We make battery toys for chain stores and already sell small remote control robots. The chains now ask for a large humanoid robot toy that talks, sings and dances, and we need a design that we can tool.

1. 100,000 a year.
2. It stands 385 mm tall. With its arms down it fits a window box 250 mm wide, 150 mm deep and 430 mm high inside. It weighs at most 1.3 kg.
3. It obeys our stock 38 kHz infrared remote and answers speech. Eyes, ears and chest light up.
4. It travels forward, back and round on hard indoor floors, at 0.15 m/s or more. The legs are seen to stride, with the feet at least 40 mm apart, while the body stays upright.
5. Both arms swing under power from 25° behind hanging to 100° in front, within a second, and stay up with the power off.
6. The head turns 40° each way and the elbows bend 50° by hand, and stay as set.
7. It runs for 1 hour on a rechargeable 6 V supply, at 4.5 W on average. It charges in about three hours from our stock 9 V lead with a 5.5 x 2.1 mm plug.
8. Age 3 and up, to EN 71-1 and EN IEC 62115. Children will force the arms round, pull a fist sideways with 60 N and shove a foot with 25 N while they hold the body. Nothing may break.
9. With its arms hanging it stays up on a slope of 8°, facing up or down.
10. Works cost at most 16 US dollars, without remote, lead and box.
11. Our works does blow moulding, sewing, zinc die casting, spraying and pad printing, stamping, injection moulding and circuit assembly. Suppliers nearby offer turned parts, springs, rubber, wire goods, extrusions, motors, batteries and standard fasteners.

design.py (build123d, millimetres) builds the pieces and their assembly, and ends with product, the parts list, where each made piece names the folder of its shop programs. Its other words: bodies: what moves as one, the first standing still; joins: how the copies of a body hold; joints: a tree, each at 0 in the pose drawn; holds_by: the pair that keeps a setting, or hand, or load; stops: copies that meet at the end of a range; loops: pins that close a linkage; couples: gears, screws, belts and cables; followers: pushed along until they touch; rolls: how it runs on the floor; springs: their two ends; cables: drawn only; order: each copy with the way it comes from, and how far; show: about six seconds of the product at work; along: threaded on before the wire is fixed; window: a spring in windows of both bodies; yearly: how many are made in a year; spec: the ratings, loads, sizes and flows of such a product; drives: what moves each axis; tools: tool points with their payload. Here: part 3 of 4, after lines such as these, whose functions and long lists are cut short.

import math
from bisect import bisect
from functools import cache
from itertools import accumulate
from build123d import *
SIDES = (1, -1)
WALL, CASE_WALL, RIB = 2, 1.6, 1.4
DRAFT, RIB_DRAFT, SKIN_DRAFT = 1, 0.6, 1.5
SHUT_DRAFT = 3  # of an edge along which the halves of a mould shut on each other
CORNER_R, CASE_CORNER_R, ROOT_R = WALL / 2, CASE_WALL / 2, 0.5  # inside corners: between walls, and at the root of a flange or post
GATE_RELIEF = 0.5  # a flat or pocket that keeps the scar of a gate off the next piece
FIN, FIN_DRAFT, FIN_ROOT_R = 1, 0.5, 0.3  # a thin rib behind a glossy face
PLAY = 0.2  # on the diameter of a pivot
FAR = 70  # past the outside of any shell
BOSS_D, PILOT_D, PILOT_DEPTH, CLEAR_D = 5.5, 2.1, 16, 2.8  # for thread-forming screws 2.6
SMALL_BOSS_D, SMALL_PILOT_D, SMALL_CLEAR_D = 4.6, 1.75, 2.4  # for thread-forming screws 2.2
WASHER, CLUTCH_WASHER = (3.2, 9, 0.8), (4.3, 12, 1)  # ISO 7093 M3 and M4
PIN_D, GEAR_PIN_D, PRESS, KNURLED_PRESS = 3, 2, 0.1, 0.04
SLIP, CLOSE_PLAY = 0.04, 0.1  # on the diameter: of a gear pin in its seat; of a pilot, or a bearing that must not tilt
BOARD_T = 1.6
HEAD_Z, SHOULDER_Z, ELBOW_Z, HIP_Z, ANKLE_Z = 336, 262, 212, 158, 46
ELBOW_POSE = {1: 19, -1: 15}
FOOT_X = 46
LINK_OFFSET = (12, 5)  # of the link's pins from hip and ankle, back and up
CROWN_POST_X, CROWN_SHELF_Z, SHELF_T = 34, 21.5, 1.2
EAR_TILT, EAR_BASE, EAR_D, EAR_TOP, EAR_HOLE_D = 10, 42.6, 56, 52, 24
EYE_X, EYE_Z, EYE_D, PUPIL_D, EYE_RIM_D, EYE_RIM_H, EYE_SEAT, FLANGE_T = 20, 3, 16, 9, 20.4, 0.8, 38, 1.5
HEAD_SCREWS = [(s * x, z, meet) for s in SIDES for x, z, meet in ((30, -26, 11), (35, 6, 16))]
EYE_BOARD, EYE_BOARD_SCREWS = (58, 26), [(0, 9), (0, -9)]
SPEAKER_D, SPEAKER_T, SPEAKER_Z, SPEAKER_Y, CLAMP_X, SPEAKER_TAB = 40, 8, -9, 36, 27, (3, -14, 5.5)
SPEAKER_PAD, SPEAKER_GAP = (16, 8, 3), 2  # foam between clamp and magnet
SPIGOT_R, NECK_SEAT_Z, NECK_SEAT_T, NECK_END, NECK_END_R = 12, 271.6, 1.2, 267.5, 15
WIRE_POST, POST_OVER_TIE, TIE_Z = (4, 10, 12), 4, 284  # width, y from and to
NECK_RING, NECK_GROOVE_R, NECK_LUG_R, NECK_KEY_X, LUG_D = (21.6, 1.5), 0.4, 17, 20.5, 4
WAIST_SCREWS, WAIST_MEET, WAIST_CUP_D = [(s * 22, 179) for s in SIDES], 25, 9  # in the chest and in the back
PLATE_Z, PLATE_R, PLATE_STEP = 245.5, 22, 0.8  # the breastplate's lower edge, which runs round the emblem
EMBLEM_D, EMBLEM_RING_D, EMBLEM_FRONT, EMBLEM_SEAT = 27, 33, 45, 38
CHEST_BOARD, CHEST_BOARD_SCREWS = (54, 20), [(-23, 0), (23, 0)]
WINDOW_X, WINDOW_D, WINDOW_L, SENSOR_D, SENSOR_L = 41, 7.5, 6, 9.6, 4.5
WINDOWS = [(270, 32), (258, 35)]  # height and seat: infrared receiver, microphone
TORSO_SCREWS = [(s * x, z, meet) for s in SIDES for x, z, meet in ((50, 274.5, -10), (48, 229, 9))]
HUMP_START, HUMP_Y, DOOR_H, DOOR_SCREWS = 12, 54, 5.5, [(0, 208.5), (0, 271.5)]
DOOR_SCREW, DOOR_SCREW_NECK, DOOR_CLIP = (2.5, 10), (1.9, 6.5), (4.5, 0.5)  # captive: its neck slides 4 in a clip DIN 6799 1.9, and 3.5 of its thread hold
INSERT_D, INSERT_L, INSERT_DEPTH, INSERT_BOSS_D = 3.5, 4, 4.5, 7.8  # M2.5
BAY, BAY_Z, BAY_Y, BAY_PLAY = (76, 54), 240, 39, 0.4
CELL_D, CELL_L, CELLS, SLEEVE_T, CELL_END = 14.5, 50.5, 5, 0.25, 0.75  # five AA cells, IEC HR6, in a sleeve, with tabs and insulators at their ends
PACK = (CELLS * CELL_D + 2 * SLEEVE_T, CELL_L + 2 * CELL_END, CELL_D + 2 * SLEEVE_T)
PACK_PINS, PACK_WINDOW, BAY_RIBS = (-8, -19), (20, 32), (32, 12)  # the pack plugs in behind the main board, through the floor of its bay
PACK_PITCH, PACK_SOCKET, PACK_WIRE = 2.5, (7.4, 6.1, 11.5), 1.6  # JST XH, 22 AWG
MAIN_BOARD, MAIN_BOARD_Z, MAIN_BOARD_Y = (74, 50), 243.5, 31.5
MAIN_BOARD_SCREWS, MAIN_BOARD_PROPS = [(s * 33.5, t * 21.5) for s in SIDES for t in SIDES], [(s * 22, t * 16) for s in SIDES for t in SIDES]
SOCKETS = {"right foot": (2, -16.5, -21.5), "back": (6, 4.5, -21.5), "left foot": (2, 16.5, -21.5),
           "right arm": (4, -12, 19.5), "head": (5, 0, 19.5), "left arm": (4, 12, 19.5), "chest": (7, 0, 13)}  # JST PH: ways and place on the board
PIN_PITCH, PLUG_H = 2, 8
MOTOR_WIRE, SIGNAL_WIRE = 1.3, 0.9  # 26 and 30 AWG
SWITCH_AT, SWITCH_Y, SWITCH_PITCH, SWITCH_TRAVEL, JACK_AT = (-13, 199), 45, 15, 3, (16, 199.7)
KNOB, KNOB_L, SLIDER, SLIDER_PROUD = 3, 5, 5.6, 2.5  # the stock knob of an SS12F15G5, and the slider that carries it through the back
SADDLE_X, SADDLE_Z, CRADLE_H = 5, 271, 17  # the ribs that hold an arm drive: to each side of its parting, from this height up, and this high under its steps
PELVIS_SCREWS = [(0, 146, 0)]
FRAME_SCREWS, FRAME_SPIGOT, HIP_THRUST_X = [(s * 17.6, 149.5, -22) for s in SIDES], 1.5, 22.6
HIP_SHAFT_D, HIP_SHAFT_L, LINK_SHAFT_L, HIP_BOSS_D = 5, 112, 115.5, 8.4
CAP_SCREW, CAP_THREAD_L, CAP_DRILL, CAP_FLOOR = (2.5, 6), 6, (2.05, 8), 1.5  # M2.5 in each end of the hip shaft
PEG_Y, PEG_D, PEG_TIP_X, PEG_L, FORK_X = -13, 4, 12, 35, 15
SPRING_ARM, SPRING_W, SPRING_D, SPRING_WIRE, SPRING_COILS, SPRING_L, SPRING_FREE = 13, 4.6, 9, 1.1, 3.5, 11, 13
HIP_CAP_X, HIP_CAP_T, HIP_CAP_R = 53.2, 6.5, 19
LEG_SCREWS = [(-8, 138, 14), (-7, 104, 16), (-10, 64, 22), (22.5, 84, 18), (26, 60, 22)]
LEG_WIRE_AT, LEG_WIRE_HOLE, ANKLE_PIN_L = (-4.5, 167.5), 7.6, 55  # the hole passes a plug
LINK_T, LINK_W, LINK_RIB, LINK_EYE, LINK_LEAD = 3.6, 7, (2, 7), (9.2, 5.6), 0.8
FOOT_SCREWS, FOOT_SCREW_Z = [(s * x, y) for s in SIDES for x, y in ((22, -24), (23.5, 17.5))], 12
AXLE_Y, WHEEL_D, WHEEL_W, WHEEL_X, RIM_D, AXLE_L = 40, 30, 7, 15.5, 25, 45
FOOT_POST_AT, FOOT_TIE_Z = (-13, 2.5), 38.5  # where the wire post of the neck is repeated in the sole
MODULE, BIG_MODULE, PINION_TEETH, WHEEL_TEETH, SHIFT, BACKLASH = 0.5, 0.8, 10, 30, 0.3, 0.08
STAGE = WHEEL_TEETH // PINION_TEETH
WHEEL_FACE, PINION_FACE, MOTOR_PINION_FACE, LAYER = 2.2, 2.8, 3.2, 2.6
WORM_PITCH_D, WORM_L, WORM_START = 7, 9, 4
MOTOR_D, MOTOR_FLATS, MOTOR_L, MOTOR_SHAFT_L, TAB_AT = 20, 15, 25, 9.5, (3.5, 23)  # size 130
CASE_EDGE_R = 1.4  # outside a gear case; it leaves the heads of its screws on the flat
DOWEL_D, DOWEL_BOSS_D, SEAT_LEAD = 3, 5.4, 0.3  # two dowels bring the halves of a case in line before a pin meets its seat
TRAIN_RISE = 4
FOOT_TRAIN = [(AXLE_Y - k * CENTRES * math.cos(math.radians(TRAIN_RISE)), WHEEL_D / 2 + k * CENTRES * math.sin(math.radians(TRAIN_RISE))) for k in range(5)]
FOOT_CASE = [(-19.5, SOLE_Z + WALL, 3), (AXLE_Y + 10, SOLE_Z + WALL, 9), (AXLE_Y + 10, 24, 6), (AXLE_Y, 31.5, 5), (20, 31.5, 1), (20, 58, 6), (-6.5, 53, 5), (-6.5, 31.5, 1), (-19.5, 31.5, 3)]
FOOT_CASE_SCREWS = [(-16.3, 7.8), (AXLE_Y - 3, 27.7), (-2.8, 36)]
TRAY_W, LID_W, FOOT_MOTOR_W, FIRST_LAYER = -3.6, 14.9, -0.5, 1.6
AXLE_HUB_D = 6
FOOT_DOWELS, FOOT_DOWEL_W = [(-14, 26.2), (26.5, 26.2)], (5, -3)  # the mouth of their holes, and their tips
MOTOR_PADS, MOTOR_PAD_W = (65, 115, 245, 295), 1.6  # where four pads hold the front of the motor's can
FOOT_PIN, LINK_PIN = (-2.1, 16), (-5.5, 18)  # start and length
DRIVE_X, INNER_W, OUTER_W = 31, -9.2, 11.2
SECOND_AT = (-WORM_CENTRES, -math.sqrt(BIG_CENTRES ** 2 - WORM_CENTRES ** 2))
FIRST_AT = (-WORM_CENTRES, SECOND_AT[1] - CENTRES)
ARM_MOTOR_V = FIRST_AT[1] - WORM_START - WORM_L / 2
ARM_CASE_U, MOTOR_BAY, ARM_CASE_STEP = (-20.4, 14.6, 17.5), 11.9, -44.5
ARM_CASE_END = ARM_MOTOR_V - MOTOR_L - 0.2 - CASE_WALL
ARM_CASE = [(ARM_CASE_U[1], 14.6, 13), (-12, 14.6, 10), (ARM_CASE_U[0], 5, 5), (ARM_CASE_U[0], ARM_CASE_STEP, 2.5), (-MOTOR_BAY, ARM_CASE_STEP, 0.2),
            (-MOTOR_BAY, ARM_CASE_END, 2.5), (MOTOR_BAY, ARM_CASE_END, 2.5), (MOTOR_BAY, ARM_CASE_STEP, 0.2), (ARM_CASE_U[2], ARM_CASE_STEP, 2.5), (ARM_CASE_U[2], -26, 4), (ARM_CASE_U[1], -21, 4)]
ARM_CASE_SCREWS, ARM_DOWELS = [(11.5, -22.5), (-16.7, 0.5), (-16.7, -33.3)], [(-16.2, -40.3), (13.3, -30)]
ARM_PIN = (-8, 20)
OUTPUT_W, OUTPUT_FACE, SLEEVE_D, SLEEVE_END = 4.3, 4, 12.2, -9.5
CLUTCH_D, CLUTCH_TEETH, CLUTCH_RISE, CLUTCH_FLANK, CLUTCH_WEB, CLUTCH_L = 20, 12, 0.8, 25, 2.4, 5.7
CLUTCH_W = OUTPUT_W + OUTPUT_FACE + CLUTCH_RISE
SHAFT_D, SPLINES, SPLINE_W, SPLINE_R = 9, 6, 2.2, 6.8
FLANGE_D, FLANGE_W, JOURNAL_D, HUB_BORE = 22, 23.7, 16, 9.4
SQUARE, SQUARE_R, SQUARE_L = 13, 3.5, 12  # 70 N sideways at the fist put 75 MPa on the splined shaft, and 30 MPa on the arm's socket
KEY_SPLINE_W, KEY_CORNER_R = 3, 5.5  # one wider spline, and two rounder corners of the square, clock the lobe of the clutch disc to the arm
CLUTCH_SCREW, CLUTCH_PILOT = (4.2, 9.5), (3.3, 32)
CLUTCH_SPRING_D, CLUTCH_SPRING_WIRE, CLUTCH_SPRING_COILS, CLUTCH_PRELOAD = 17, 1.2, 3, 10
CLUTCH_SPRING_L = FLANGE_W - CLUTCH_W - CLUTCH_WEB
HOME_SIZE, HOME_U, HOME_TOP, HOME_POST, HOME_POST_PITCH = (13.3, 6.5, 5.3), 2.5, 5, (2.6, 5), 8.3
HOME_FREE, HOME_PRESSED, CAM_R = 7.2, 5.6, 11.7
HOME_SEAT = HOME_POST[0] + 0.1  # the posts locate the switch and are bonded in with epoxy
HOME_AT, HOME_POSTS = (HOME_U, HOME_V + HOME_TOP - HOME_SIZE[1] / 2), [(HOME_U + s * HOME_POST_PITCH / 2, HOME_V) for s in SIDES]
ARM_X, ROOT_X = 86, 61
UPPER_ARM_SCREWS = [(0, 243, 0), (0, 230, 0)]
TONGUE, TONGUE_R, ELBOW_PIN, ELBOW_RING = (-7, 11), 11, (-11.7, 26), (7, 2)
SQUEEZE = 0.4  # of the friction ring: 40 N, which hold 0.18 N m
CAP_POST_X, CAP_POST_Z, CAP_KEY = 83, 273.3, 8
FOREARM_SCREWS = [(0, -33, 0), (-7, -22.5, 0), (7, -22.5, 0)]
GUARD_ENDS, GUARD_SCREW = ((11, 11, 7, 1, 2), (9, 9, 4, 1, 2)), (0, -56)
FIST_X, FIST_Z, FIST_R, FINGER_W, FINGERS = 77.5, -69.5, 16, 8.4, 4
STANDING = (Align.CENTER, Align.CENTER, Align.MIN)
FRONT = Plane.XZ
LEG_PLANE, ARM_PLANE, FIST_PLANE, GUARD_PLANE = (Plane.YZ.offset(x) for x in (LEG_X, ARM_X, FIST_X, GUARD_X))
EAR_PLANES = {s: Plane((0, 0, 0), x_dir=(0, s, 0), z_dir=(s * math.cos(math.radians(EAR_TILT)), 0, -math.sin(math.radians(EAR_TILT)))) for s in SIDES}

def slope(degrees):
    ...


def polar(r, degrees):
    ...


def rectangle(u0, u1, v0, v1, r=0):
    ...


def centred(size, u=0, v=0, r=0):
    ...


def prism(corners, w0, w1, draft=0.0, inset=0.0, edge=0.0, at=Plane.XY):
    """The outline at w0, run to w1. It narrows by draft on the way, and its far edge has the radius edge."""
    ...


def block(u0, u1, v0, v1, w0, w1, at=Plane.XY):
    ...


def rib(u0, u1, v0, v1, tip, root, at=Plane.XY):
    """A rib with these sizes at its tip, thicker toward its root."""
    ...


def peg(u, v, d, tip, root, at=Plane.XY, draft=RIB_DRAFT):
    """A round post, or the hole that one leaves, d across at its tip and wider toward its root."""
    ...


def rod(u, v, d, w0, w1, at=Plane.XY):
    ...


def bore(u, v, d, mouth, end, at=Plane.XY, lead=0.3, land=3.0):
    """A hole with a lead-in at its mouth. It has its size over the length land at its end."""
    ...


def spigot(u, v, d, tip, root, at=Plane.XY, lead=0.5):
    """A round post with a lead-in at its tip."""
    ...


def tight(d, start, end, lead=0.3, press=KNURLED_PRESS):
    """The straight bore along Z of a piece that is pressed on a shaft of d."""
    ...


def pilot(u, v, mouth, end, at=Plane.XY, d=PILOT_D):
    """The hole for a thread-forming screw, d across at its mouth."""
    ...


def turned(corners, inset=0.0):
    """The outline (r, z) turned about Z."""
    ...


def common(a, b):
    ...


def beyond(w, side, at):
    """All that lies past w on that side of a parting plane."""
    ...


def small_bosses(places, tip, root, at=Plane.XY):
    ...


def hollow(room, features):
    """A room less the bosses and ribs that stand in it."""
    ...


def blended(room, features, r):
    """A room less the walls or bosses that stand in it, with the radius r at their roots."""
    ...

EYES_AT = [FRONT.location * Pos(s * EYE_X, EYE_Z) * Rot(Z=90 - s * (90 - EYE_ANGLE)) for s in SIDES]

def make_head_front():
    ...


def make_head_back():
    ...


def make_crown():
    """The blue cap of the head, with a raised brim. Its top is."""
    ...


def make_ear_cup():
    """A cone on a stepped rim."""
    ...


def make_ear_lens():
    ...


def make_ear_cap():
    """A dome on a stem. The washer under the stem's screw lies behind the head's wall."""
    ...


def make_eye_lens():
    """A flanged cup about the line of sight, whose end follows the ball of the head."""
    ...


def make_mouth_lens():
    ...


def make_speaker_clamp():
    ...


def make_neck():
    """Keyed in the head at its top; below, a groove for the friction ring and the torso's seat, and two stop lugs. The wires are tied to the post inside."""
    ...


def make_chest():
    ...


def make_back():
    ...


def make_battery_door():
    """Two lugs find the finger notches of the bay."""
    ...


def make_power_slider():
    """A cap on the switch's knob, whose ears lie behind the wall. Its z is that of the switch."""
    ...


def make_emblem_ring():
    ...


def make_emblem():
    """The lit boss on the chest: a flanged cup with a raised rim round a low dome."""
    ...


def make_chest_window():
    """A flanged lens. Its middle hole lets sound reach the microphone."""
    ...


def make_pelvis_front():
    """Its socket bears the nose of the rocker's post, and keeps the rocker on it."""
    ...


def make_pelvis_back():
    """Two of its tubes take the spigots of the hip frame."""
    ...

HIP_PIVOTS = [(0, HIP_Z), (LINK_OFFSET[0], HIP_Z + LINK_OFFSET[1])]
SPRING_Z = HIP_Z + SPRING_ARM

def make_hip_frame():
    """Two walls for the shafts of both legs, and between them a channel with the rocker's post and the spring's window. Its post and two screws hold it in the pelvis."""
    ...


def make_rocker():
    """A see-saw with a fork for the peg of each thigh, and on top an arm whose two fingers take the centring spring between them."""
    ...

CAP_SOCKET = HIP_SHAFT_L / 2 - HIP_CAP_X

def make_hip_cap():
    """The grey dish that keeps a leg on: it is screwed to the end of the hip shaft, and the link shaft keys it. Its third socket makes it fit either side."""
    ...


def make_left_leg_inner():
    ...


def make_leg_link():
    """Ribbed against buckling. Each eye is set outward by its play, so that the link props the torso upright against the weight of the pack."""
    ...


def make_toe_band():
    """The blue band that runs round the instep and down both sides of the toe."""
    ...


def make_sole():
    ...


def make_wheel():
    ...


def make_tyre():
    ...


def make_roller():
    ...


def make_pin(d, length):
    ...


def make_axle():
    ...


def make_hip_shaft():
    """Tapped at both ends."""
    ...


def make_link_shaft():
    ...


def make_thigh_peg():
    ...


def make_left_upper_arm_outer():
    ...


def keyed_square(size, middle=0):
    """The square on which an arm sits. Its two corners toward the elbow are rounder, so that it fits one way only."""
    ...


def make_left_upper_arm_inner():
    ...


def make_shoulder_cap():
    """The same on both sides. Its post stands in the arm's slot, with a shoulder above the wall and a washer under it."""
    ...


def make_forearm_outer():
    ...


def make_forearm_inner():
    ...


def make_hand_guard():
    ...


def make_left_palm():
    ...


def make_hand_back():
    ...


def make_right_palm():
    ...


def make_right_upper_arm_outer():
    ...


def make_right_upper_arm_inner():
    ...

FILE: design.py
# Gears

def teeth(module, count, turn=0.0):
    """The outline of an involute gear of 20 degrees, with a tooth on +X. Pinions are shifted out, wheels as far in."""
    shift, pitch = (SHIFT if count == PINION_TEETH else -SHIFT), module * count / 2
    base, root, tip = pitch * math.cos(math.radians(20)), pitch + module * (shift - 1.25), pitch + module * (shift + 0.95)
    involute = lambda r: math.tan(a := math.acos(min(base / r, 1))) - a
    half = lambda r: math.degrees((module * (math.pi / 2 + 2 * shift * slope(20)) - BACKLASH / 2) / (2 * pitch) + involute(pitch) - involute(r))
    low = max(base, root + 0.2 * module)
    radii, edges = (low, (low + tip) / 2, tip), []
    for k in range(count):
        middle, step = turn + 360 * k / count, 360 / count
        up, down = ([polar(r, middle + s * half(r)) for r in radii] for s in (-1, 1))
        foot = min(half(low) + 0.04 * step, 0.46 * step)
        edges += [Edge.make_line(polar(root, middle - foot), up[0]), Edge.make_three_point_arc(*up), Edge.make_line(up[-1], down[-1]), Edge.make_three_point_arc(*down[::-1]),
                  Edge.make_line(down[0], polar(root, middle + foot)), Edge.make_line(polar(root, middle + foot), polar(root, middle + step - foot))]
    return Face(Wire(edges))


def meshing(wheel_at, wheel_turn, pinion_at):
    """The turn of a pinion whose teeth fall into those of a wheel."""
    way = math.degrees(math.atan2(pinion_at[1] - wheel_at[1], pinion_at[0] - wheel_at[0]))
    return way + 180 - (wheel_turn - way) * STAGE + 180 / PINION_TEETH


def make_motor_pinion():
    with BuildPart() as pinion:
        extrude(teeth(MODULE, PINION_TEETH), MOTOR_PINION_FACE, (0, 0, 1))
        add(tight(GEAR_PIN_D, 0, 10, 0.15, PRESS / 2), mode=Mode.SUBTRACT)
    return pinion.part


def stepped_gear(module, face):
    with BuildPart() as gear:
        extrude(teeth(MODULE, WHEEL_TEETH), WHEEL_FACE, (0, 0, 1))
        extrude(teeth(module, PINION_TEETH), WHEEL_FACE + face, (0, 0, 1))
        add(bore(0, 0, GEAR_PIN_D + 0.1, 0, 10, lead=0.15, land=10), mode=Mode.SUBTRACT)
    return gear.part


def make_compound_gear():
    return stepped_gear(MODULE, PINION_FACE)


def make_second_gear():
    return stepped_gear(BIG_MODULE, OUTPUT_FACE + 1)


def make_axle_gear():
    with BuildPart() as gear:
        extrude(teeth(MODULE, WHEEL_TEETH), WHEEL_FACE, (0, 0, 1))
        add(peg(0, 0, AXLE_HUB_D - 0.05, WHEEL_X - FIRST_LAYER - 3 * LAYER, WHEEL_FACE))
        add(tight(PIN_D, 0, 10), mode=Mode.SUBTRACT)
    return gear.part


def worm_bore():
    return tight(GEAR_PIN_D, -WORM_L / 2, WORM_L / 2 + 1, 0.15, PRESS / 2)


def make_worm():
    """One start, right-handed."""
    lead, pitch = math.pi * MODULE, WORM_PITCH_D / 2
    root, tip = pitch - 1.25 * MODULE, pitch + MODULE
    gap = lambda r: lead / 4 + BACKLASH / 2 + (r - pitch) * slope(20)
    section_ = Face(Wire.make_polygon([(r, 0, s * gap(r)) for r, s in ((root, -1), (tip + 0.2, -1), (tip + 0.2, 1), (root, 1))]))
    groove = Solid.sweep(section_, Wire([Edge.make_helix(lead, lead, pitch)]), is_frenet=True)
    with BuildPart() as worm:
        Cylinder(tip, WORM_L, rotation=(0, 0, 100))
        for k in range(-4, 4):
            add(groove.moved(Pos(Z=k * lead)), mode=Mode.SUBTRACT)
        add(worm_bore(), mode=Mode.SUBTRACT)
    return worm.part


def clutch_teeth(z, way, turn=0.0):
    """A ring of face teeth with shallow flanks, standing on z."""
    high, sections = CLUTCH_RISE - 0.1, []
    radii = (CLUTCH_D / 2 - 2.2, CLUTCH_D / 2 - 0.4)
    for r in radii:
        run = r / (sum(radii) / 2) / slope(CLUTCH_FLANK)
        half = (r * math.pi / CLUTCH_TEETH + CLUTCH_RISE * run) / 2 - 0.08
        sections.append(Wire.make_polygon([(r, -half, 0), (r, half, 0), (r, half - high * run, way * high), (r, high * run - half, way * high)]))
    tooth = Solid.make_loft(sections, ruled=True)
    return [tooth.moved(Pos(Z=z) * Rot(Z=turn + 360 * k / CLUTCH_TEETH)) for k in range(CLUTCH_TEETH)]


def make_output_gear():
    """Free on the hub. Its sleeve is the arm's inner bearing, and its face carries one half of the clutch."""
    with BuildPart() as gear:
        extrude(teeth(BIG_MODULE, WHEEL_TEETH).moved(Pos(Z=OUTPUT_W)), OUTPUT_FACE, (0, 0, 1))
        add(turned([(SLEEVE_D / 2, OUTPUT_W + WALL), (SLEEVE_D / 2, OUTPUT_W - 1), (9, OUTPUT_W - 1), (8.8, OUTPUT_W + WALL)]), mode=Mode.SUBTRACT)
        add([spigot(0, 0, SLEEVE_D, SLEEVE_END, OUTPUT_W + WALL + 0.5, lead=0.3), *clutch_teeth(OUTPUT_W + OUTPUT_FACE, 1)])
        add(bore(0, 0, SHAFT_D + CLOSE_PLAY, OUTPUT_W + OUTPUT_FACE, SLEEVE_END, land=0), mode=Mode.SUBTRACT)
        add(block(0, SLEEVE_D, -1.2, 1.2, SLEEVE_END, SLEEVE_END + GATE_RELIEF), mode=Mode.SUBTRACT)  # the notch for its gate
    return gear.part


def splined(tip, root, play=0.0):
    """The splines of the hub, or with play the slots in which they slide. The first is the wide one."""
    halves = [(SPLINE_W if k else KEY_SPLINE_W) / 2 + play for k in range(SPLINES)]
    return [rib(SHAFT_D / 2 - 1, SPLINE_R + play, -half, half, tip, root).moved(Rot(Z=360 * k / SPLINES)) for k, half in enumerate(halves)]


def make_clutch_disc():
    """It slides on the hub's splines. The lobe on its rim presses the home switch while the arm hangs."""
    r = CLUTCH_D / 2
    with BuildPart() as disc:
        with Locations((0, 0, CLUTCH_W)):
            Cone(r - 0.06, r, CLUTCH_L, align=STANDING)
        with BuildSketch(Plane.XY.offset(CLUTCH_W + CLUTCH_L)):
            with Locations((0, 6 - CAM_R)):
                Circle(6)
        extrude(amount=-3)
        add(peg(0, 0, CLUTCH_SPRING_D + 0.4, CLUTCH_W + CLUTCH_WEB, 30), mode=Mode.SUBTRACT)
        add(clutch_teeth(CLUTCH_W, -1, 180 / CLUTCH_TEETH))
        add([bore(0, 0, SHAFT_D + 0.4 + PLAY, CLUTCH_W + CLUTCH_WEB, CLUTCH_W - 1, land=0), *splined(CLUTCH_W - 0.3, CLUTCH_W + CLUTCH_WEB + 1, CLOSE_PLAY)], mode=Mode.SUBTRACT)
    return disc.part


HUB_END = ROOT_X - DRIVE_X + SQUARE_L


def make_shoulder_hub():
    """From the inside out: shaft of the output gear, splines of the clutch, flange, journal, and the arm's hollow square round a screw boss."""
    start, root, flange = SLEEVE_END - 0.1, ROOT_X - DRIVE_X, FLANGE_W + WALL
    with BuildPart() as hub:
        with BuildSketch(Plane.XY.offset(FLANGE_W)):
            Circle(FLANGE_D / 2)
        extrude(amount=WALL)
        add(peg(0, 0, JOURNAL_D - PLAY, root - 0.2, flange))
        add(prism(keyed_square(SQUARE + 0.15), root - 0.2, HUB_END, RIB_DRAFT, edge=CORNER_R + 0.1))
        add(peg(0, 0, HUB_BORE, flange, HUB_END + 1), mode=Mode.SUBTRACT)
        add([peg(0, 0, BOSS_D - 0.3, HUB_END, flange), spigot(0, 0, SHAFT_D, start, FLANGE_W + 1, lead=0.3), *splined(CLUTCH_W - 0.3, FLANGE_W + 1)])
        add([pilot(0, 0, start, start + CLUTCH_PILOT[1], d=CLUTCH_PILOT[0]), pilot(0, 0, HUB_END, flange - 1)], mode=Mode.SUBTRACT)
    return hub.part


# Gear cases

def case_half(corners, top, edge=CASE_EDGE_R):
    """An open tray from the parting plane to top: its outside, whose far edge has the radius edge, and its room."""
    way = math.copysign(1, top)
    return prism(corners, 0, top, RIB_DRAFT, edge=edge), prism(corners, -way, top - way * CASE_WALL, RIB_DRAFT, CASE_WALL - 0.1, CASE_CORNER_R)


def pin_seat(u, v, tip, root):
    return peg(u, v, 4, tip, root)


def pin_hole(u, v, tip, end):
    """With its lead-in at the tip of its seat."""
    return bore(u, v, GEAR_PIN_D + SLIP, tip, end, lead=SEAT_LEAD)


def dowel_holes(places, mouth, end):
    return [bore(u, v, DOWEL_D + 0.05, mouth, end, lead=0.4, land=0) for u, v in places]


def screw_pads(places, root):
    return [peg(u, v, SMALL_BOSS_D, 0, root) for u, v in places]


def arm_motor_seats():
    """The half-round seats of the motor's nose and tail."""
    return [rod(0, 0, 6.1, -ARM_MOTOR_V - 3, -ARM_MOTOR_V, Plane.XZ), rod(0, 0, 10.2, -ARM_CASE_END - 2, FAR, Plane.XZ)]


def arm_motor_wall(root):
    return rib(-6, MOTOR_BAY, ARM_MOTOR_V + 0.1, ARM_MOTOR_V + 0.1 + RIB, 0, root)


def cradle_lugs(side):
    """They lie between the torso's cradles, and place the drive along its axis."""
    v = ARM_CASE_STEP - 6
    return [rib(s * (MOTOR_BAY - 0.5), s * (MOTOR_BAY + 3), v, v + RIB, side * (SADDLE_X - FIN / 2 - 0.15), 0) for s in SIDES]

def make_arm_case_inner():
    outside, room = case_half(ARM_CASE, INNER_W)
    tips = [(*FIRST_AT, -WHEEL_FACE / 2 - 0.2), (*SECOND_AT, LAYER - WHEEL_FACE / 2 - 0.2)]
    thrust = OUTPUT_W + WALL - 0.2  # the bearing's end keeps the output gear off the second gear
    seats = [*(pin_seat(*tip, INNER_W) for tip in tips), peg(0, 0, SLEEVE_D + 3.3, thrust, INNER_W)]
    inside = [*screw_pads(ARM_CASE_SCREWS, INNER_W), *(peg(u, v, DOWEL_BOSS_D + 0.4, 0, INNER_W) for u, v in ARM_DOWELS), arm_motor_wall(INNER_W)]
    with BuildPart() as case:
        add([outside, *cradle_lugs(-1), *(common(seat, beyond(0, 1, Plane.XY)) for seat in seats[1:])])
        add(hollow(blended(room, seats, CASE_CORNER_R), inside), mode=Mode.SUBTRACT)
        add([*(pin_hole(*tip, ARM_PIN[0] - 0.1) for tip in tips), *dowel_holes(ARM_DOWELS, 0, INNER_W)], mode=Mode.SUBTRACT)
        add([bore(0, 0, SLEEVE_D + PLAY, thrust, INNER_W, land=0), *arm_motor_seats(), *(peg(u, v, SMALL_CLEAR_D, INNER_W, 1) for u, v in ARM_CASE_SCREWS)], mode=Mode.SUBTRACT)
        with BuildSketch():
            with Locations((0, ARM_MOTOR_V - TAB_AT[1] + 0.5)):
                RectangleRounded(2 * TAB_AT[0] + 4, 4.5, 1)  # the motor's tabs
        extrude(amount=INNER_W, mode=Mode.SUBTRACT)
    return case.part


def make_arm_case_outer():
    outside, room = case_half(ARM_CASE, OUTER_W)
    tips = [(*FIRST_AT, WHEEL_FACE / 2 + PINION_FACE + 0.2), (*SECOND_AT, LAYER + WHEEL_FACE / 2 + OUTPUT_FACE + 1.2)]
    pads = [rib(-5, 5, v, v + RIB, MOTOR_FLATS / 2 + 0.1, OUTER_W) for v in (ARM_MOTOR_V - 6, ARM_MOTOR_V - 20)]
    pin_end, post_end = ARM_PIN[0] + ARM_PIN[1] + 0.1, OUTER_W - HOME_POST[1] - 0.2
    inside = [*(pin_seat(*tip, OUTER_W) for tip in tips), *pads, *small_bosses(ARM_CASE_SCREWS, 0, OUTER_W), arm_motor_wall(OUTER_W), *(peg(*at, 5, post_end - 1, OUTER_W) for at in HOME_POSTS)]
    with BuildPart() as case:
        add([outside, *cradle_lugs(1), *(peg(*at, 4.4, pin_end + 1.1, OUTER_W) for at in (FIRST_AT, SECOND_AT))])
        add(hollow(room, inside), mode=Mode.SUBTRACT)
        add([spigot(u, v, DOWEL_D, INNER_W + 0.2, OUTER_W - 1) for u, v in ARM_DOWELS])
        add([pin_hole(*tip, pin_end) for tip in tips], mode=Mode.SUBTRACT)
        add([bore(0, 0, CLUTCH_D + 0.8, OUTER_W, 8), *(bore(*at, HOME_SEAT, OUTER_W, post_end, land=FAR) for at in HOME_POSTS), *arm_motor_seats()], mode=Mode.SUBTRACT)
    return case.part


LINK_FOOT = (LINK_OFFSET[0], ANKLE_Z + LINK_OFFSET[1])
FOOT_MOTOR = Pos(*FOOT_TRAIN[4]) * Rot(Z=-TRAIN_RISE)


def link_slot(side):
    return block(LINK_FOOT[0] - 6.5, LINK_FOOT[0] + 9, LINK_FOOT[1] + 1, 65, -side, side * (LINK_T / 2 + 0.2))


def motor_pocket(grow, w0, w1):
    """The room for a motor whose flats face fore and aft."""
    corners = centred((MOTOR_FLATS + 0.2, MOTOR_D + 0.2), r=4.2)
    return prism(corners, w1, w0, -RIB_DRAFT, -grow).moved(FOOT_MOTOR)


def motor_pads():
    """At the mouth of the pocket, without draft: they set the centres of the first mesh."""
    r, mouth = MOTOR_D / 2 + 0.02, TRAY_W + CASE_WALL
    pad = prism([(r, TRAY_W), (r + 2, TRAY_W), (r + 2, mouth), (r + 0.4, mouth), (r, mouth - 0.4)], -MOTOR_PAD_W / 2, MOTOR_PAD_W / 2, at=Plane.XZ)
    return [pad.moved(FOOT_MOTOR * Rot(Z=angle)) for angle in MOTOR_PADS]


def motor_vents():
    """A slot behind each pad, through which the mould reaches it."""
    vent = prism(rectangle(MOTOR_D / 2 - 0.05, MOTOR_D / 2 + 5, -MOTOR_PAD_W / 2 - 0.2, MOTOR_PAD_W / 2 + 0.2), TRAY_W, -40, -SHUT_DRAFT)
    return [vent.moved(FOOT_MOTOR * Rot(Z=angle)) for angle in MOTOR_PADS]


def tab_slot():
    return prism(rectangle(-13, -MOTOR_FLATS / 2 - 0.1, -TAB_AT[0] - 1.2, TAB_AT[0] + 1.2), TRAY_W + CASE_WALL + 0.1, -40, -SHUT_DRAFT).moved(FOOT_MOTOR)


def make_foot_case():
    """The tray with the motor's pocket, and with the tower that carries the ankle."""
    outside, room = case_half(FOOT_CASE, TRAY_W, 0)
    tail = FOOT_MOTOR_W - MOTOR_L
    tips = [(*FOOT_TRAIN[3 - k], FIRST_LAYER + k * LAYER - 0.2) for k in range(3)]
    seats = [*(pin_seat(*tip, TRAY_W + 1) for tip in tips), *(peg(u, v, DOWEL_BOSS_D, FOOT_DOWEL_W[0], TRAY_W + 1) for u, v in FOOT_DOWELS)]
    seats += [peg(*FOOT_TRAIN[0], 6.4, FIRST_LAYER, TRAY_W + 1), peg(0, ANKLE_Z, 6.6, 0, TRAY_W + 1), *screw_pads(FOOT_CASE_SCREWS, TRAY_W + 1)]
    with BuildPart() as case:
        add([outside, motor_pocket(CASE_WALL - 0.2, TRAY_W + 0.5, tail - CASE_WALL), peg(*FOOT_TRAIN[0], 6.6, 0.3 - WHEEL_X, TRAY_W), peg(0, ANKLE_Z, 6.6, -LID_W, TRAY_W),
             peg(*LINK_FOOT, 6.4, LINK_PIN[0] - 1.5, TRAY_W)])
        add(room, mode=Mode.SUBTRACT)
        add(seats)
        add([motor_pocket(0, FIRST_LAYER, tail), rod(*FOOT_TRAIN[4], 10.2, tail + 1, tail - 3), tab_slot(), link_slot(-1)], mode=Mode.SUBTRACT)
        add(motor_vents(), mode=Mode.SUBTRACT)
        add(motor_pads())
        add([*(pin_hole(*tip, FOOT_PIN[0] - 0.1) for tip in tips), *dowel_holes(FOOT_DOWELS, FOOT_DOWEL_W[0], TRAY_W)], mode=Mode.SUBTRACT)
        add([bore(*FOOT_TRAIN[0], PIN_D + PLAY, 0.3 - WHEEL_X, FIRST_LAYER, land=4.5), bore(0, ANKLE_Z, PIN_D + CLOSE_PLAY, -LID_W, 0), bore(*LINK_FOOT, PIN_D, TRAY_W + CASE_WALL, LINK_PIN[0] - 0.1),
             *(rod(u, v, SMALL_CLEAR_D, 1, TRAY_W) for u, v in FOOT_CASE_SCREWS)], mode=Mode.SUBTRACT)
    return case.part


def make_foot_case_lid():
    """Its two dowels alone set it on the tray: the link's pin is tight in the tray, and has play here."""
    outside, room = case_half(FOOT_CASE, LID_W)
    last = FIRST_LAYER + WHEEL_FACE + PINION_FACE + 0.2
    tips = [(*FOOT_TRAIN[3 - k], last + k * LAYER) for k in range(3)]
    inside = [pin_seat(*tip, LID_W) for tip in tips]
    inside += [peg(*FOOT_TRAIN[0], AXLE_HUB_D + 3, FIRST_LAYER + 3 * LAYER + WHEEL_FACE + 0.2, LID_W), peg(0, ANKLE_Z, 6.6, 0, LID_W), peg(*LINK_FOOT, 6.4, LINK_T / 2 + 0.2, LID_W)]
    inside.append(rib(LINK_FOOT[0] - 2.2, LINK_FOOT[0] + 2.2, LINK_FOOT[1], 60, LINK_T / 2 + 0.5, LID_W))
    posts = [peg(-1, s * 7, 3, FOOT_MOTOR_W + 0.1, LID_W - 1).moved(FOOT_MOTOR) for s in SIDES]  # they keep the motor in its pocket
    with BuildPart() as lid:
        add([outside, peg(*FOOT_TRAIN[0], AXLE_HUB_D + 3, WHEEL_X - 0.15, LID_W)])  # the collar takes the wheel's thrust
        add(hollow(room, [*inside, *small_bosses(FOOT_CASE_SCREWS, 0, LID_W)]), mode=Mode.SUBTRACT)
        add([*posts, *(spigot(u, v, DOWEL_D, FOOT_DOWEL_W[1], LID_W - 1) for u, v in FOOT_DOWELS)])
        add([pin_hole(*tip, FOOT_PIN[0] + FOOT_PIN[1] + 0.1) for tip in tips], mode=Mode.SUBTRACT)
        add([bore(*FOOT_TRAIN[0], AXLE_HUB_D + PLAY, FIRST_LAYER + 3 * LAYER + WHEEL_FACE + 0.2, 20, land=FAR), bore(0, ANKLE_Z, PIN_D + CLOSE_PLAY, 0, LID_W), bore(*LINK_FOOT, PIN_D + CLOSE_PLAY, LINK_T / 2 + 0.2, LINK_PIN[0] + LINK_PIN[1] + 0.1), link_slot(1)], mode=Mode.SUBTRACT)
    return lid.part


def coil(d, wire, length):
    """The room that a spring takes."""
    with BuildPart() as spring:
        with BuildSketch():
            Circle(d / 2)
            Circle(d / 2 - wire, mode=Mode.SUBTRACT)
        extrude(amount=length)
    return spring.part


def make_clutch_spring():
    return coil(CLUTCH_SPRING_D, CLUTCH_SPRING_WIRE, CLUTCH_SPRING_L)


def make_centring_spring():
    return coil(SPRING_D, SPRING_WIRE, SPRING_L)


# Circuit boards

def bare_board(size, holes):
    with BuildPart() as board:
        with BuildSketch():
            Rectangle(*size)
            with Locations(*holes):
                Circle(SMALL_CLEAR_D / 2, mode=Mode.SUBTRACT)
        extrude(amount=BOARD_T)
    return board.part


def make_main_board():
    return bare_board(MAIN_BOARD, MAIN_BOARD_SCREWS)


def make_eye_board():
    return bare_board(EYE_BOARD, EYE_BOARD_SCREWS)


def make_chest_board():
    return bare_board(CHEST_BOARD, CHEST_BOARD_SCREWS)


# Bought pieces

def make_screw(d, length):
    r, high = 0.95 * d, 0.83 * d
    with BuildPart() as screw:
        add(turned([(0, -length), (0.1 * d, -length), (d / 2, 0.8 * d - length), (d / 2, 0), (r, 0), (r, 0.58 * high), (0.67 * r, high), (0, high)]))
        with BuildSketch(Plane.XY.offset(high)):
            Rectangle(d, d / 5)
            Rectangle(d / 5, d)
        extrude(amount=-high / 2, mode=Mode.SUBTRACT)
    return screw.part


def make_machine_screw(d, length, neck=None):
    """A pan head, ISO 7045. neck: the diameter and length of the plain shank of a captive screw."""
    high = 0.84 * d
    shank = [(d / 2, -neck[1]), (neck[0] / 2, -neck[1]), (neck[0] / 2, 0)] if neck else [(d / 2, 0)]
    with BuildPart() as screw:
        add(turned([(0, -length), (d / 2 - 0.3, -length), (d / 2, 0.3 - length), *shank, (d, 0), (d, 0.45 * high), (0.58 * d, high), (0, high)]))
        with BuildSketch(Plane.XY.offset(high)):
            Rectangle(d, d / 5)
            Rectangle(d / 5, d)
        extrude(amount=-high / 2, mode=Mode.SUBTRACT)
    return screw.part


def make_washer(inside, outside, thick):
    with BuildPart() as washer:
        Cylinder(outside / 2, thick, align=STANDING)
        Hole(inside / 2)
    return washer.part


def make_door_clip():
    """Open toward +X."""
    with BuildPart() as clip:
        add(make_washer(DOOR_SCREW_NECK[0], *DOOR_CLIP))
        Box(DOOR_CLIP[0], DOOR_SCREW_NECK[0] - 0.25, 2, align=(Align.MIN, Align.CENTER, Align.CENTER), mode=Mode.SUBTRACT)
    return clip.part


def make_door_insert():
    with BuildPart() as insert:
        with BuildSketch():
            Circle(INSERT_D / 2)
            Circle(DOOR_SCREW[0] / 2, mode=Mode.SUBTRACT)
        extrude(amount=-INSERT_L)
    return insert.part


def make_o_ring(inside, cord):
    with BuildPart() as ring:
        Torus((inside + cord) / 2, cord / 2)
    return ring.part


def make_cable_tie():
    """Drawn tight round a wire post and the wires in front of it."""
    width, front, back = WIRE_POST
    loop = rectangle(-width / 2 - 0.04, width / 2 + 0.04, front - MOTOR_WIRE - 0.25, back + 0.04)
    with BuildPart() as tie:
        add(prism([(*corner[:2], 0.2) for corner in loop], -1.25, 1.25, inset=-1))
        with Locations((0, back + 2.5)):
            Box(4.4, 3.6, 4)
        add(prism(loop, -3, 3), mode=Mode.SUBTRACT)
    return tie.part


def make_motor_can():
    """Its front face at z = 0, its tabs on the flat that faces -Y."""
    with BuildPart() as can:
        with BuildSketch():
            Circle(MOTOR_D / 2)
            Rectangle(MOTOR_D, MOTOR_FLATS, mode=Mode.INTERSECT)
        extrude(amount=-MOTOR_L)
        add([rod(0, 0, 6, 0, 1.6), rod(0, 0, 10, -MOTOR_L, -MOTOR_L - 2)])
        with Locations(*[(s * TAB_AT[0], -MOTOR_FLATS / 2, -TAB_AT[1]) for s in SIDES]):
            Box(1.8, 3, 0.4)
        add(rod(0, 0, GEAR_PIN_D + 0.06, 2, -MOTOR_L), mode=Mode.SUBTRACT)
    return can.part


def make_motor_shaft():
    with BuildPart() as shaft:
        add(rod(0, 0, GEAR_PIN_D, -MOTOR_L + 0.1, MOTOR_SHAFT_L))
    return shaft.part


def make_home_switch():
    """It stands on z = 0, with its two posts below."""
    with BuildPart() as switch:
        with Locations(HOME_AT):
            Box(*HOME_SIZE, align=STANDING)
        with Locations(*[(HOME_AT[0] + k * 5.08, HOME_AT[1] - HOME_SIZE[1] / 2 - 1.5, HOME_SIZE[2] / 2) for k in (-1, 0)]):
            Box(0.9, 3, 0.4)
        with Locations((0, -CAM_R - 2.3, HOME_SIZE[2] / 2)):
            Box(1.9, 4.6, 2.6, mode=Mode.SUBTRACT)
        add([rod(*at, HOME_POST[0], 0, -HOME_POST[1]) for at in HOME_POSTS])
    return switch.part


def make_home_plunger():
    with BuildPart() as plunger:
        with BuildSketch(Plane.XY.offset(HOME_SIZE[2] / 2)):
            with Locations((0, -CAM_R - 2.05)):
                SlotOverall(4.1, 1.8, rotation=90)
        extrude(amount=1.25, both=True)
    return plunger.part


def make_power_switch():
    """Its ears at z = 0, its knob toward +Z."""
    with BuildPart() as switch:
        with BuildSketch():
            Rectangle(SWITCH_PITCH + 4.6, 5.6)
            with Locations(*[(s * SWITCH_PITCH / 2, 0) for s in SIDES]):
                Circle(SMALL_CLEAR_D / 2, mode=Mode.SUBTRACT)
        extrude(amount=-0.5)
        Box(10, 5.6, 5.5, align=(Align.CENTER, Align.CENTER, Align.MAX))
        with Locations(*[(k * 3, 0, -7) for k in (-1, 0)]):
            Box(0.5, 1.6, 3)
        Box(KNOB + SWITCH_TRAVEL, KNOB + 0.1, 3, mode=Mode.SUBTRACT)
    return switch.part


def make_power_knob():
    with BuildPart() as knob:
        with Locations((SWITCH_TRAVEL / 2, 0, -1.45)):
            Box(KNOB, KNOB, KNOB_L + 1.45, align=STANDING)
    return knob.part


def make_charge_socket():
    with BuildPart() as socket:
        add(turned([(0, -13), (3.25, -13), (3.25, -8), (4, -8), (4, 0), (5, 0), (5, 2), (2.85, 2), (2.85, -7), (1, -7), (1, 1), (0, 1)]))
    return socket.part


def make_socket_nut():
    with BuildPart() as nut:
        with BuildSketch():
            RegularPolygon(5, 6, major_radius=False)
            Circle(4, mode=Mode.SUBTRACT)
        extrude(amount=2)
    return nut.part


def make_battery_pack():
    _, length, thick = PACK
    with BuildPart() as pack:
        with BuildSketch(Plane.XZ):
            with Locations(*[((k - (CELLS - 1) / 2) * CELL_D, thick / 2) for k in range(CELLS)]):
                Circle(thick / 2)
            with Locations((0, thick / 2)):
                Rectangle((CELLS - 1) * CELL_D, thick - 2)
        extrude(amount=length / 2, both=True)
    return pack.part


def make_foam_pad(*size):
    with BuildPart() as pad:
        Box(*size, align=STANDING)
    return pad.part


def make_speaker():
    """Its face at z = 0, its magnet toward +Z."""
    r = SPEAKER_D / 2
    with BuildPart() as speaker:
        add(turned([(0, 2), (6, 2.4), (r - 2, 0.6), (r - 2, 0), (r, 0), (r, 2.6), (11, 4.6), (10.5, SPEAKER_T), (0, SPEAKER_T)]))
        with Locations(*[(s * SPEAKER_TAB[0], SPEAKER_TAB[1], 4) for s in SIDES]):
            Box(2, 0.4, 3)
    return speaker.part


def make_sensor(legs):
    """In its rubber boot, its face at z = 0, with its legs behind."""
    with BuildPart() as sensor:
        add(rod(0, 0, SENSOR_D + 0.3, 0, -SENSOR_L))
        add(rod(0, 0, 4, 0, -0.8), mode=Mode.SUBTRACT)
        with Locations((0, 0, -SENSOR_L)), GridLocations(0, PIN_PITCH, 1, legs):
            Box(0.5, 0.5, 2)
    return sensor.part


def make_pack_socket():
    """JST XH, side entry: its mouth at z = 0, its body toward -Z."""
    with BuildPart() as socket:
        Box(*PACK_SOCKET, align=(Align.CENTER, Align.CENTER, Align.MAX))
        Box(5.8, 4.2, 10, mode=Mode.SUBTRACT)
        with Locations((0, -2.5)):
            Box(1.6, 1.5, 8, mode=Mode.SUBTRACT)
    return socket.part


def make_pack_plug():
    with BuildPart() as plug:
        with Locations((0, 0, -5)):
            Box(5.8, 4.25, 5.1, align=STANDING)
        with Locations((0, -2.3, -3.5)):
            Box(1.4, 1, 3.6, align=STANDING)
        with Locations((0, 0, 0.1)):
            Box(7.3, 5.7, 2.4, align=STANDING)
    return plug.part


def make_socket(ways):
    """JST PH."""
    with BuildPart() as socket:
        Box(2 * ways + 1.9, 4.5, 6, align=STANDING)
        with Locations((0, 0, 1.5)):
            Box(2 * ways + 0.9, 3.5, 6, align=STANDING, mode=Mode.SUBTRACT)
        with Locations((0, -2, 2.5)):
            Box(1.4, 1, 6, align=STANDING, mode=Mode.SUBTRACT)
    return socket.part


def make_plug(ways):
    with BuildPart() as plug:
        with Locations((0, 0, 1.5)):
            Box(2 * ways + 0.9, 3.55, 4.6, align=STANDING)
        with Locations((0, -1.9, 3)):
            Box(1.2, 0.7, 3.1, align=STANDING)
        with Locations((0, 0, 6.1)):
            Box(2 * ways + 1.8, 4.5, PLUG_H - 6.1, align=STANDING)
    return plug.part


# Places

NAME = {1: "Left", -1: "Right"}
HEAD = Pos(Z=HEAD_Z)
ELBOW = {s: Pos(Z=ELBOW_Z) * Rot(X=-ELBOW_POSE[s]) for s in SIDES}
HALF_TURN = {1: Location(), -1: Rot(Z=180)}
ARM_DRIVE = {s: HALF_TURN[s] * Pos(DRIVE_X, 0, SHOULDER_Z) * Plane.YZ.location for s in SIDES}
ARM_MOTOR = Plane((0, ARM_MOTOR_V, 0), x_dir=(-1, 0, 0), z_dir=(0, 1, 0)).location
FOOT_AT = {s: Pos(s * FOOT_X) for s in SIDES}
FOOT_DRIVE = {s: FOOT_AT[s] * Plane.YZ.location for s in SIDES}
FOOT_MOTOR_AT = FOOT_MOTOR * Pos(Z=FOOT_MOTOR_W) * Rot(Z=-90)
MAIN_BOARD_AT = FRONT.location * Pos(0, MAIN_BOARD_Z, -MAIN_BOARD_Y)
EYE_BOARD_AT = HEAD * FRONT.location * Pos(Z=EYE_SEAT - FLANGE_T - BOARD_T)
CHEST_BOARD_AT = FRONT.location * Pos(0, PLATE_Z, EMBLEM_SEAT - 2 * FLANGE_T - BOARD_T)
POWER_SWITCH_AT = Pos(SWITCH_AT[0], SWITCH_Y, SWITCH_AT[1]) * Rot(X=-90)
SENSORS_AT = [FRONT.location * Pos(WINDOW_X, z, seat - FLANGE_T) for z, seat in WINDOWS]
SPEAKER_AT = HEAD * FRONT.location * Pos(0, SPEAKER_Z, -SPEAKER_Y)
PACK_SOCKET_AT = MAIN_BOARD_AT * Pos(PACK_PINS[0], PACK_PINS[1] + 9.2, -PACK_SOCKET[1] / 2) * Rot(X=-90) * Rot(Z=180)
HIP_CAP_AT = {s: HALF_TURN[s] * Plane.YZ.location * Pos(0, HIP_Z, HIP_CAP_X) for s in SIDES}
CLUTCH_WASHER_AT = {s: ARM_DRIVE[s] * Pos(Z=SLEEVE_END - 0.1) * Rot(X=180) for s in SIDES}
OVER = Rot(X=180)

SECOND_TURN = meshing((0, 0), 0, SECOND_AT)
FIRST_TURN = meshing(SECOND_AT, SECOND_TURN, FIRST_AT)
FOOT_TURNS = list(accumulate(range(4), lambda turn, k: meshing(FOOT_TRAIN[k], turn, FOOT_TRAIN[k + 1]), initial=0))


def spot(at, u, v, w, way=1, s=1):
    """A place on a parting plane with its z along way, on side s of the robot."""
    p, z = at.from_local_coords((u, v, w)), at.z_dir * way
    return Plane((s * p.X, p.Y, p.Z), z_dir=(s * z.X, z.Y, z.Z)).location


def in_wells(places, at, s=1):
    return [spot(at, u, v, w - WALL, -1, s) for u, v, w in places]


def per_side(places):
    """{name: places on side s} for both sides, as {"left name": ..., "right name": ...}."""
    return {f"{NAME[s].lower()} {name}": some for s in SIDES for name, some in places(s).items()}


WASHERS = {"crown": [HEAD * spot(Plane.XY, s * CROWN_POST_X, 0, CROWN_SHELF_Z - 0.2, -1) for s in SIDES],
           **per_side(lambda s: {"ear": [HEAD * spot(EAR_PLANES[s], 0, 0, EAR_BASE - WALL - 0.1, -1)], "hub": [ARM_DRIVE[s] * Pos(Z=HUB_END + WALL)],
                                 "cap": [spot(Plane.XY, CAP_POST_X, 0, CAP_POST_Z, -1, s)]})}
SCREWS = {"head": [HEAD * place for place in in_wells(HEAD_SCREWS, FRONT)],
          "speaker": [HEAD * spot(FRONT, s * CLAMP_X, SPEAKER_Z, SPEAKER_T + SPEAKER_GAP - SPEAKER_Y + WALL) for s in SIDES],
          "torso": in_wells(TORSO_SCREWS, FRONT), "pelvis": in_wells(PELVIS_SCREWS, FRONT),
          "hip frame": in_wells(FRAME_SCREWS, FRONT),
          **{name: [spot(FRONT, u, v, side * (WAIST_MEET - WALL), -side) for u, v in WAIST_SCREWS] for name, side in (("front waist", 1), ("back waist", -1))},
          **{name: [place * Pos(Z=WASHER[2]) for place in some] for name, some in WASHERS.items() if not name.endswith("hub")},
          **per_side(lambda s: {"leg": in_wells(LEG_SCREWS, LEG_PLANE, s), "upper arm": in_wells(UPPER_ARM_SCREWS, ARM_PLANE, s),
                                "forearm": [ELBOW[s] * place for place in in_wells(FOREARM_SCREWS, ARM_PLANE, s)],
                                "foot": [FOOT_AT[s] * spot(Plane.XY, u, v, FOOT_SCREW_Z - WALL, -1) for u, v in FOOT_SCREWS]})}
LONG_SCREWS = per_side(lambda s: {"fist": [ELBOW[s] * spot(FIST_PLANE, 0, FIST_Z, -WALL, -1, s)], "hub": [ARM_DRIVE[s] * Pos(Z=HUB_END + WALL + WASHER[2])]})
SMALL_SCREWS = {"eye board": [EYE_BOARD_AT * Pos(*at) * OVER for at in EYE_BOARD_SCREWS], "chest board": [CHEST_BOARD_AT * Pos(*at) * OVER for at in CHEST_BOARD_SCREWS],
                "main board": [MAIN_BOARD_AT * Pos(*at, BOARD_T) for at in MAIN_BOARD_SCREWS],
                "switch": [POWER_SWITCH_AT * Pos(s * SWITCH_PITCH / 2, 0, -0.5) * OVER for s in SIDES],
                **per_side(lambda s: {"guard": [ELBOW[s] * spot(GUARD_PLANE, *GUARD_SCREW, -WALL, -1, s)]})}


WAYS = sorted({ways for ways, *_ in SOCKETS.values()})


def socket_places(ways):
    return [MAIN_BOARD_AT * Pos(u, v, BOARD_T) for n, u, v in SOCKETS.values() if n == ways]


if __name__ == "__main__":
    screw, small_screw, washer = make_screw(2.6, 8), make_screw(2.2, 6.5), make_washer(*WASHER)
    long_screw, foot_case_screw, arm_case_screw = make_screw(2.6, 10), make_screw(2.2, 9.5), make_screw(2.2, 16)
    clutch_screw, clutch_washer, cap_screw = make_screw(*CLUTCH_SCREW), make_washer(*CLUTCH_WASHER), make_machine_screw(*CAP_SCREW)
    door_screw, door_clip, door_insert = make_machine_screw(*DOOR_SCREW, DOOR_SCREW_NECK), make_door_clip(), make_door_insert()
    ear_cup, ear_lens, ear_cap, eye_lens = make_ear_cup(), make_ear_lens(), make_ear_cap(), make_eye_lens()
    window, hip_cap, shoulder_cap, forearm_inner, forearm_outer = make_chest_window(), make_hip_cap(), make_shoulder_cap(), make_forearm_inner(), make_forearm_outer()
    link, band, sole, foot_case, foot_case_lid = make_leg_link(), make_toe_band(), make_sole(), make_foot_case(), make_foot_case_lid()
    axle, wheel, tyre, roller = make_axle(), make_wheel(), make_tyre(), make_roller()
    can, shaft, pinion, compound_gear, axle_gear = make_motor_can(), make_motor_shaft(), make_motor_pinion(), make_compound_gear(), make_axle_gear()
    arm_case_inner, arm_case_outer, worm, second_gear = make_arm_case_inner(), make_arm_case_outer(), make_worm(), make_second_gear()
    output_gear, clutch_disc, clutch_spring, hub = make_output_gear(), make_clutch_disc(), make_clutch_spring(), make_shoulder_hub()
    home_switch, home_plunger, hand_back, guard = make_home_switch(), make_home_plunger(), make_hand_back(), make_hand_guard()
    foot_pin, arm_pin, link_pin = make_pin(GEAR_PIN_D, FOOT_PIN[1]), make_pin(GEAR_PIN_D, ARM_PIN[1]), make_pin(PIN_D, LINK_PIN[1])
    ankle_pin, elbow_pin, elbow_ring = make_pin(PIN_D, ANKLE_PIN_L), make_pin(PIN_D, ELBOW_PIN[1]), make_o_ring(*ELBOW_RING)
    thigh_peg, roller_pin, tie = make_thigh_peg(), make_pin(PIN_D, AXLE_L), make_cable_tie()
    sockets, plugs = ({ways: make(ways) for ways in WAYS} for make in (make_socket, make_plug))
    motors = [*(ARM_DRIVE[s] * ARM_MOTOR for s in SIDES), *(FOOT_DRIVE[s] * FOOT_MOTOR_AT for s in SIDES)]
    compound_gears = [*(ARM_DRIVE[s] * Pos(*FIRST_AT, -WHEEL_FACE / 2) * Rot(Z=FIRST_TURN) for s in SIDES),
                      *(FOOT_DRIVE[s] * Pos(*FOOT_TRAIN[3 - k], FIRST_LAYER + k * LAYER) * Rot(Z=FOOT_TURNS[3 - k]) for s in SIDES for k in range(3))]
    wheels = [FOOT_AT[s] * spot(Plane.YZ, *FOOT_TRAIN[0], WHEEL_X, 1, t) for s in SIDES for t in SIDES]
    assembly = Compound(children=[
        Location() * make_chest(),  # Chest-1
        Location() * make_back(),  # Back-1
        Plane((0, HUMP_Y, 0), x_dir=(-1, 0, 0), z_dir=(0, 1, 0)).location * make_battery_door(),  # Battery door-1
        *[spot(FRONT, u, v, -HUMP_Y - WALL, -1) * door_screw for u, v in DOOR_SCREWS],  # Door screw
        *[FRONT.location * Pos(u, v, -HUMP_Y) * door_clip for u, v in DOOR_SCREWS],  # Door clip
        *[spot(FRONT, u, v, INSERT_DEPTH - HUMP_Y, -1) * door_insert for u, v in DOOR_SCREWS],  # Door insert
        Plane((0, BAY_Y, BAY_Z), x_dir=(-1, 0, 0), z_dir=(0, 1, 0)).location * make_battery_pack(),  # Battery pack-1
        Plane((0, HUMP_Y + DOOR_H - WALL, BAY_Z), x_dir=(1, 0, 0), z_dir=(0, -1, 0)).location * make_foam_pad(50, 30, 5),  # Foam pad-1
        FRONT.location * Pos(0, PLATE_Z) * make_emblem_ring(),  # Emblem ring-1
        FRONT.location * Pos(0, PLATE_Z) * make_emblem(),  # Emblem-1
        CHEST_BOARD_AT * make_chest_board(),  # Chest board-1
        *[FRONT.location * Pos(WINDOW_X, z, seat) * window for z, seat in WINDOWS],  # Chest window
        SENSORS_AT[0] * make_sensor(3),  # Infrared receiver-1
        SENSORS_AT[1] * make_sensor(2),  # Microphone-1
        MAIN_BOARD_AT * make_main_board(),  # Main board-1
        *[place * sockets[2] for place in socket_places(2)],  # Socket 2 way
        *[place * sockets[4] for place in socket_places(4)],  # Socket 4 way
        *[place * sockets[5] for place in socket_places(5)],  # Socket 5 way
        *[place * sockets[6] for place in socket_places(6)],  # Socket 6 way
        *[place * sockets[7] for place in socket_places(7)],  # Socket 7 way
        PACK_SOCKET_AT * make_pack_socket(),  # Pack socket-1
        PACK_SOCKET_AT * make_pack_plug(),  # Pack plug-1
        *[place * plugs[2] for place in socket_places(2)],  # Plug 2 way
        *[place * plugs[4] for place in socket_places(4)],  # Plug 4 way
        *[place * plugs[5] for place in socket_places(5)],  # Plug 5 way
        *[place * plugs[6] for place in socket_places(6)],  # Plug 6 way
        *[place * plugs[7] for place in socket_places(7)],  # Plug 7 way
        POWER_SWITCH_AT * make_power_switch(),  # Power switch-1
        POWER_SWITCH_AT * make_power_knob(),  # Power knob-1
        POWER_SWITCH_AT * Pos(SWITCH_TRAVEL / 2) * make_power_slider(),  # Power slider-1
        spot(FRONT, *JACK_AT, -HUMP_Y, -1) * make_charge_socket(),  # Charge socket-1
        spot(FRONT, *JACK_AT, WALL - HUMP_Y) * make_socket_nut(),  # Socket nut-1
        HEAD * make_head_front(),  # Head front-1
        HEAD * make_head_back(),  # Head back-1
        HEAD * make_crown(),  # Crown-1
        *[HEAD * EAR_PLANES[s].location * ear_cup for s in SIDES],  # Ear cup

        *[HEAD * EAR_PLANES[s].location * ear_lens for s in SIDES],  # Ear lens
        *[HEAD * EAR_PLANES[s].location * ear_cap for s in SIDES],  # Ear cap
        *[HEAD * place * eye_lens for place in EYES_AT],  # Eye lens
        HEAD * make_mouth_lens(),  # Mouth lens-1
        EYE_BOARD_AT * make_eye_board(),  # Eye board-1
        SPEAKER_AT * make_speaker(),  # Speaker-1
        SPEAKER_AT * Pos(Z=SPEAKER_T + SPEAKER_GAP) * make_speaker_clamp(),  # Speaker clamp-1
        SPEAKER_AT * Pos(Z=SPEAKER_T + SPEAKER_GAP) * OVER * make_foam_pad(*SPEAKER_PAD),  # Speaker pad-1
        Location() * make_neck(),  # Neck-1
        *[place * tie for place in (*(FOOT_AT[s] * Pos(*FOOT_POST_AT, FOOT_TIE_Z) for s in SIDES), Pos(Z=TIE_Z))],  # Cable tie
        Pos(Z=NECK_SEAT_Z) * make_o_ring(*NECK_RING),  # Neck ring-1
        *[ARM_DRIVE[s] * arm_case_inner for s in SIDES],  # Arm case inner
        *[ARM_DRIVE[s] * arm_case_outer for s in SIDES],  # Arm case outer
        *[place * can for place in motors],  # Motor can
        *[place * shaft for place in motors],  # Motor shaft
        *[ARM_DRIVE[s] * ARM_MOTOR * Pos(Z=WORM_START + WORM_L / 2) * Rot(Z=-WHEEL_TEETH * FIRST_TURN) * worm for s in SIDES],  # Worm
        *[place * compound_gear for place in compound_gears],  # Compound gear
        *[ARM_DRIVE[s] * Pos(*SECOND_AT, LAYER - WHEEL_FACE / 2) * Rot(Z=SECOND_TURN) * second_gear for s in SIDES],  # Second gear
        *[ARM_DRIVE[s] * Pos(*at, ARM_PIN[0]) * arm_pin for s in SIDES for at in (FIRST_AT, SECOND_AT)],  # Arm gear pin
        *[ARM_DRIVE[s] * output_gear for s in SIDES],  # Output gear
        *[ARM_DRIVE[s] * clutch_disc for s in SIDES],  # Clutch disc
        *[ARM_DRIVE[s] * Pos(Z=CLUTCH_W + CLUTCH_WEB) * clutch_spring for s in SIDES],  # Clutch spring
        *[ARM_DRIVE[s] * hub for s in SIDES],  # Shoulder hub
        *[ARM_DRIVE[s] * Pos(Z=OUTER_W) * home_switch for s in SIDES],  # Home switch
        *[ARM_DRIVE[s] * Pos(Z=OUTER_W) * home_plunger for s in SIDES],  # Home plunger
        Location() * make_left_upper_arm_inner(),  # Left upper arm inner-1
        Location() * make_left_upper_arm_outer(),  # Left upper arm outer-1
        Location() * make_right_upper_arm_inner(),  # Right upper arm inner-1
        Location() * make_right_upper_arm_outer(),  # Right upper arm outer-1
        *[HALF_TURN[s] * shoulder_cap for s in SIDES],  # Shoulder cap
        *[spot(ARM_PLANE, 0, ELBOW_Z, ELBOW_PIN[0], 1, s) * elbow_pin for s in SIDES],  # Elbow pin
        *[spot(ARM_PLANE, 0, ELBOW_Z, TONGUE[0] - (ELBOW_RING[1] - SQUEEZE) / 2, 1, s) * elbow_ring for s in SIDES],  # Elbow ring
        *[ELBOW[s] * HALF_TURN[s] * forearm_inner for s in SIDES],  # Forearm inner
        *[ELBOW[s] * HALF_TURN[s] * forearm_outer for s in SIDES],  # Forearm outer
        ELBOW[1] * make_left_palm(),  # Left palm-1
        ELBOW[-1] * make_right_palm(),  # Right palm-1
        *[ELBOW[s] * HALF_TURN[s] * hand_back for s in SIDES],  # Hand back
        *[ELBOW[s] * HALF_TURN[s] * guard for s in SIDES],  # Hand guard
        Location() * make_pelvis_front(),  # Pelvis front-1
        Location() * make_pelvis_back(),  # Pelvis back-1
        FRONT.location * Pos(0, HIP_Z, -PEG_Y) * make_rocker(),  # Rocker-1
        Location() * make_hip_frame(),  # Hip frame-1
        spot(Plane.YZ, -SPRING_W, SPRING_Z, -SPRING_L / 2) * make_centring_spring(),  # Centring spring-1
        spot(Plane.YZ, *HIP_PIVOTS[0], -HIP_SHAFT_L / 2) * make_hip_shaft(),  # Hip shaft-1
        spot(Plane.YZ, *HIP_PIVOTS[1], -LINK_SHAFT_L / 2) * make_link_shaft(),  # Link shaft-1
        *[HIP_CAP_AT[s] * hip_cap for s in SIDES],  # Hip cap
        *[HIP_CAP_AT[s] * Pos(Z=CAP_SOCKET + CAP_FLOOR) * cap_screw for s in SIDES],  # Hip screw
        Location() * make_left_leg_inner(),  # Left leg inner-1
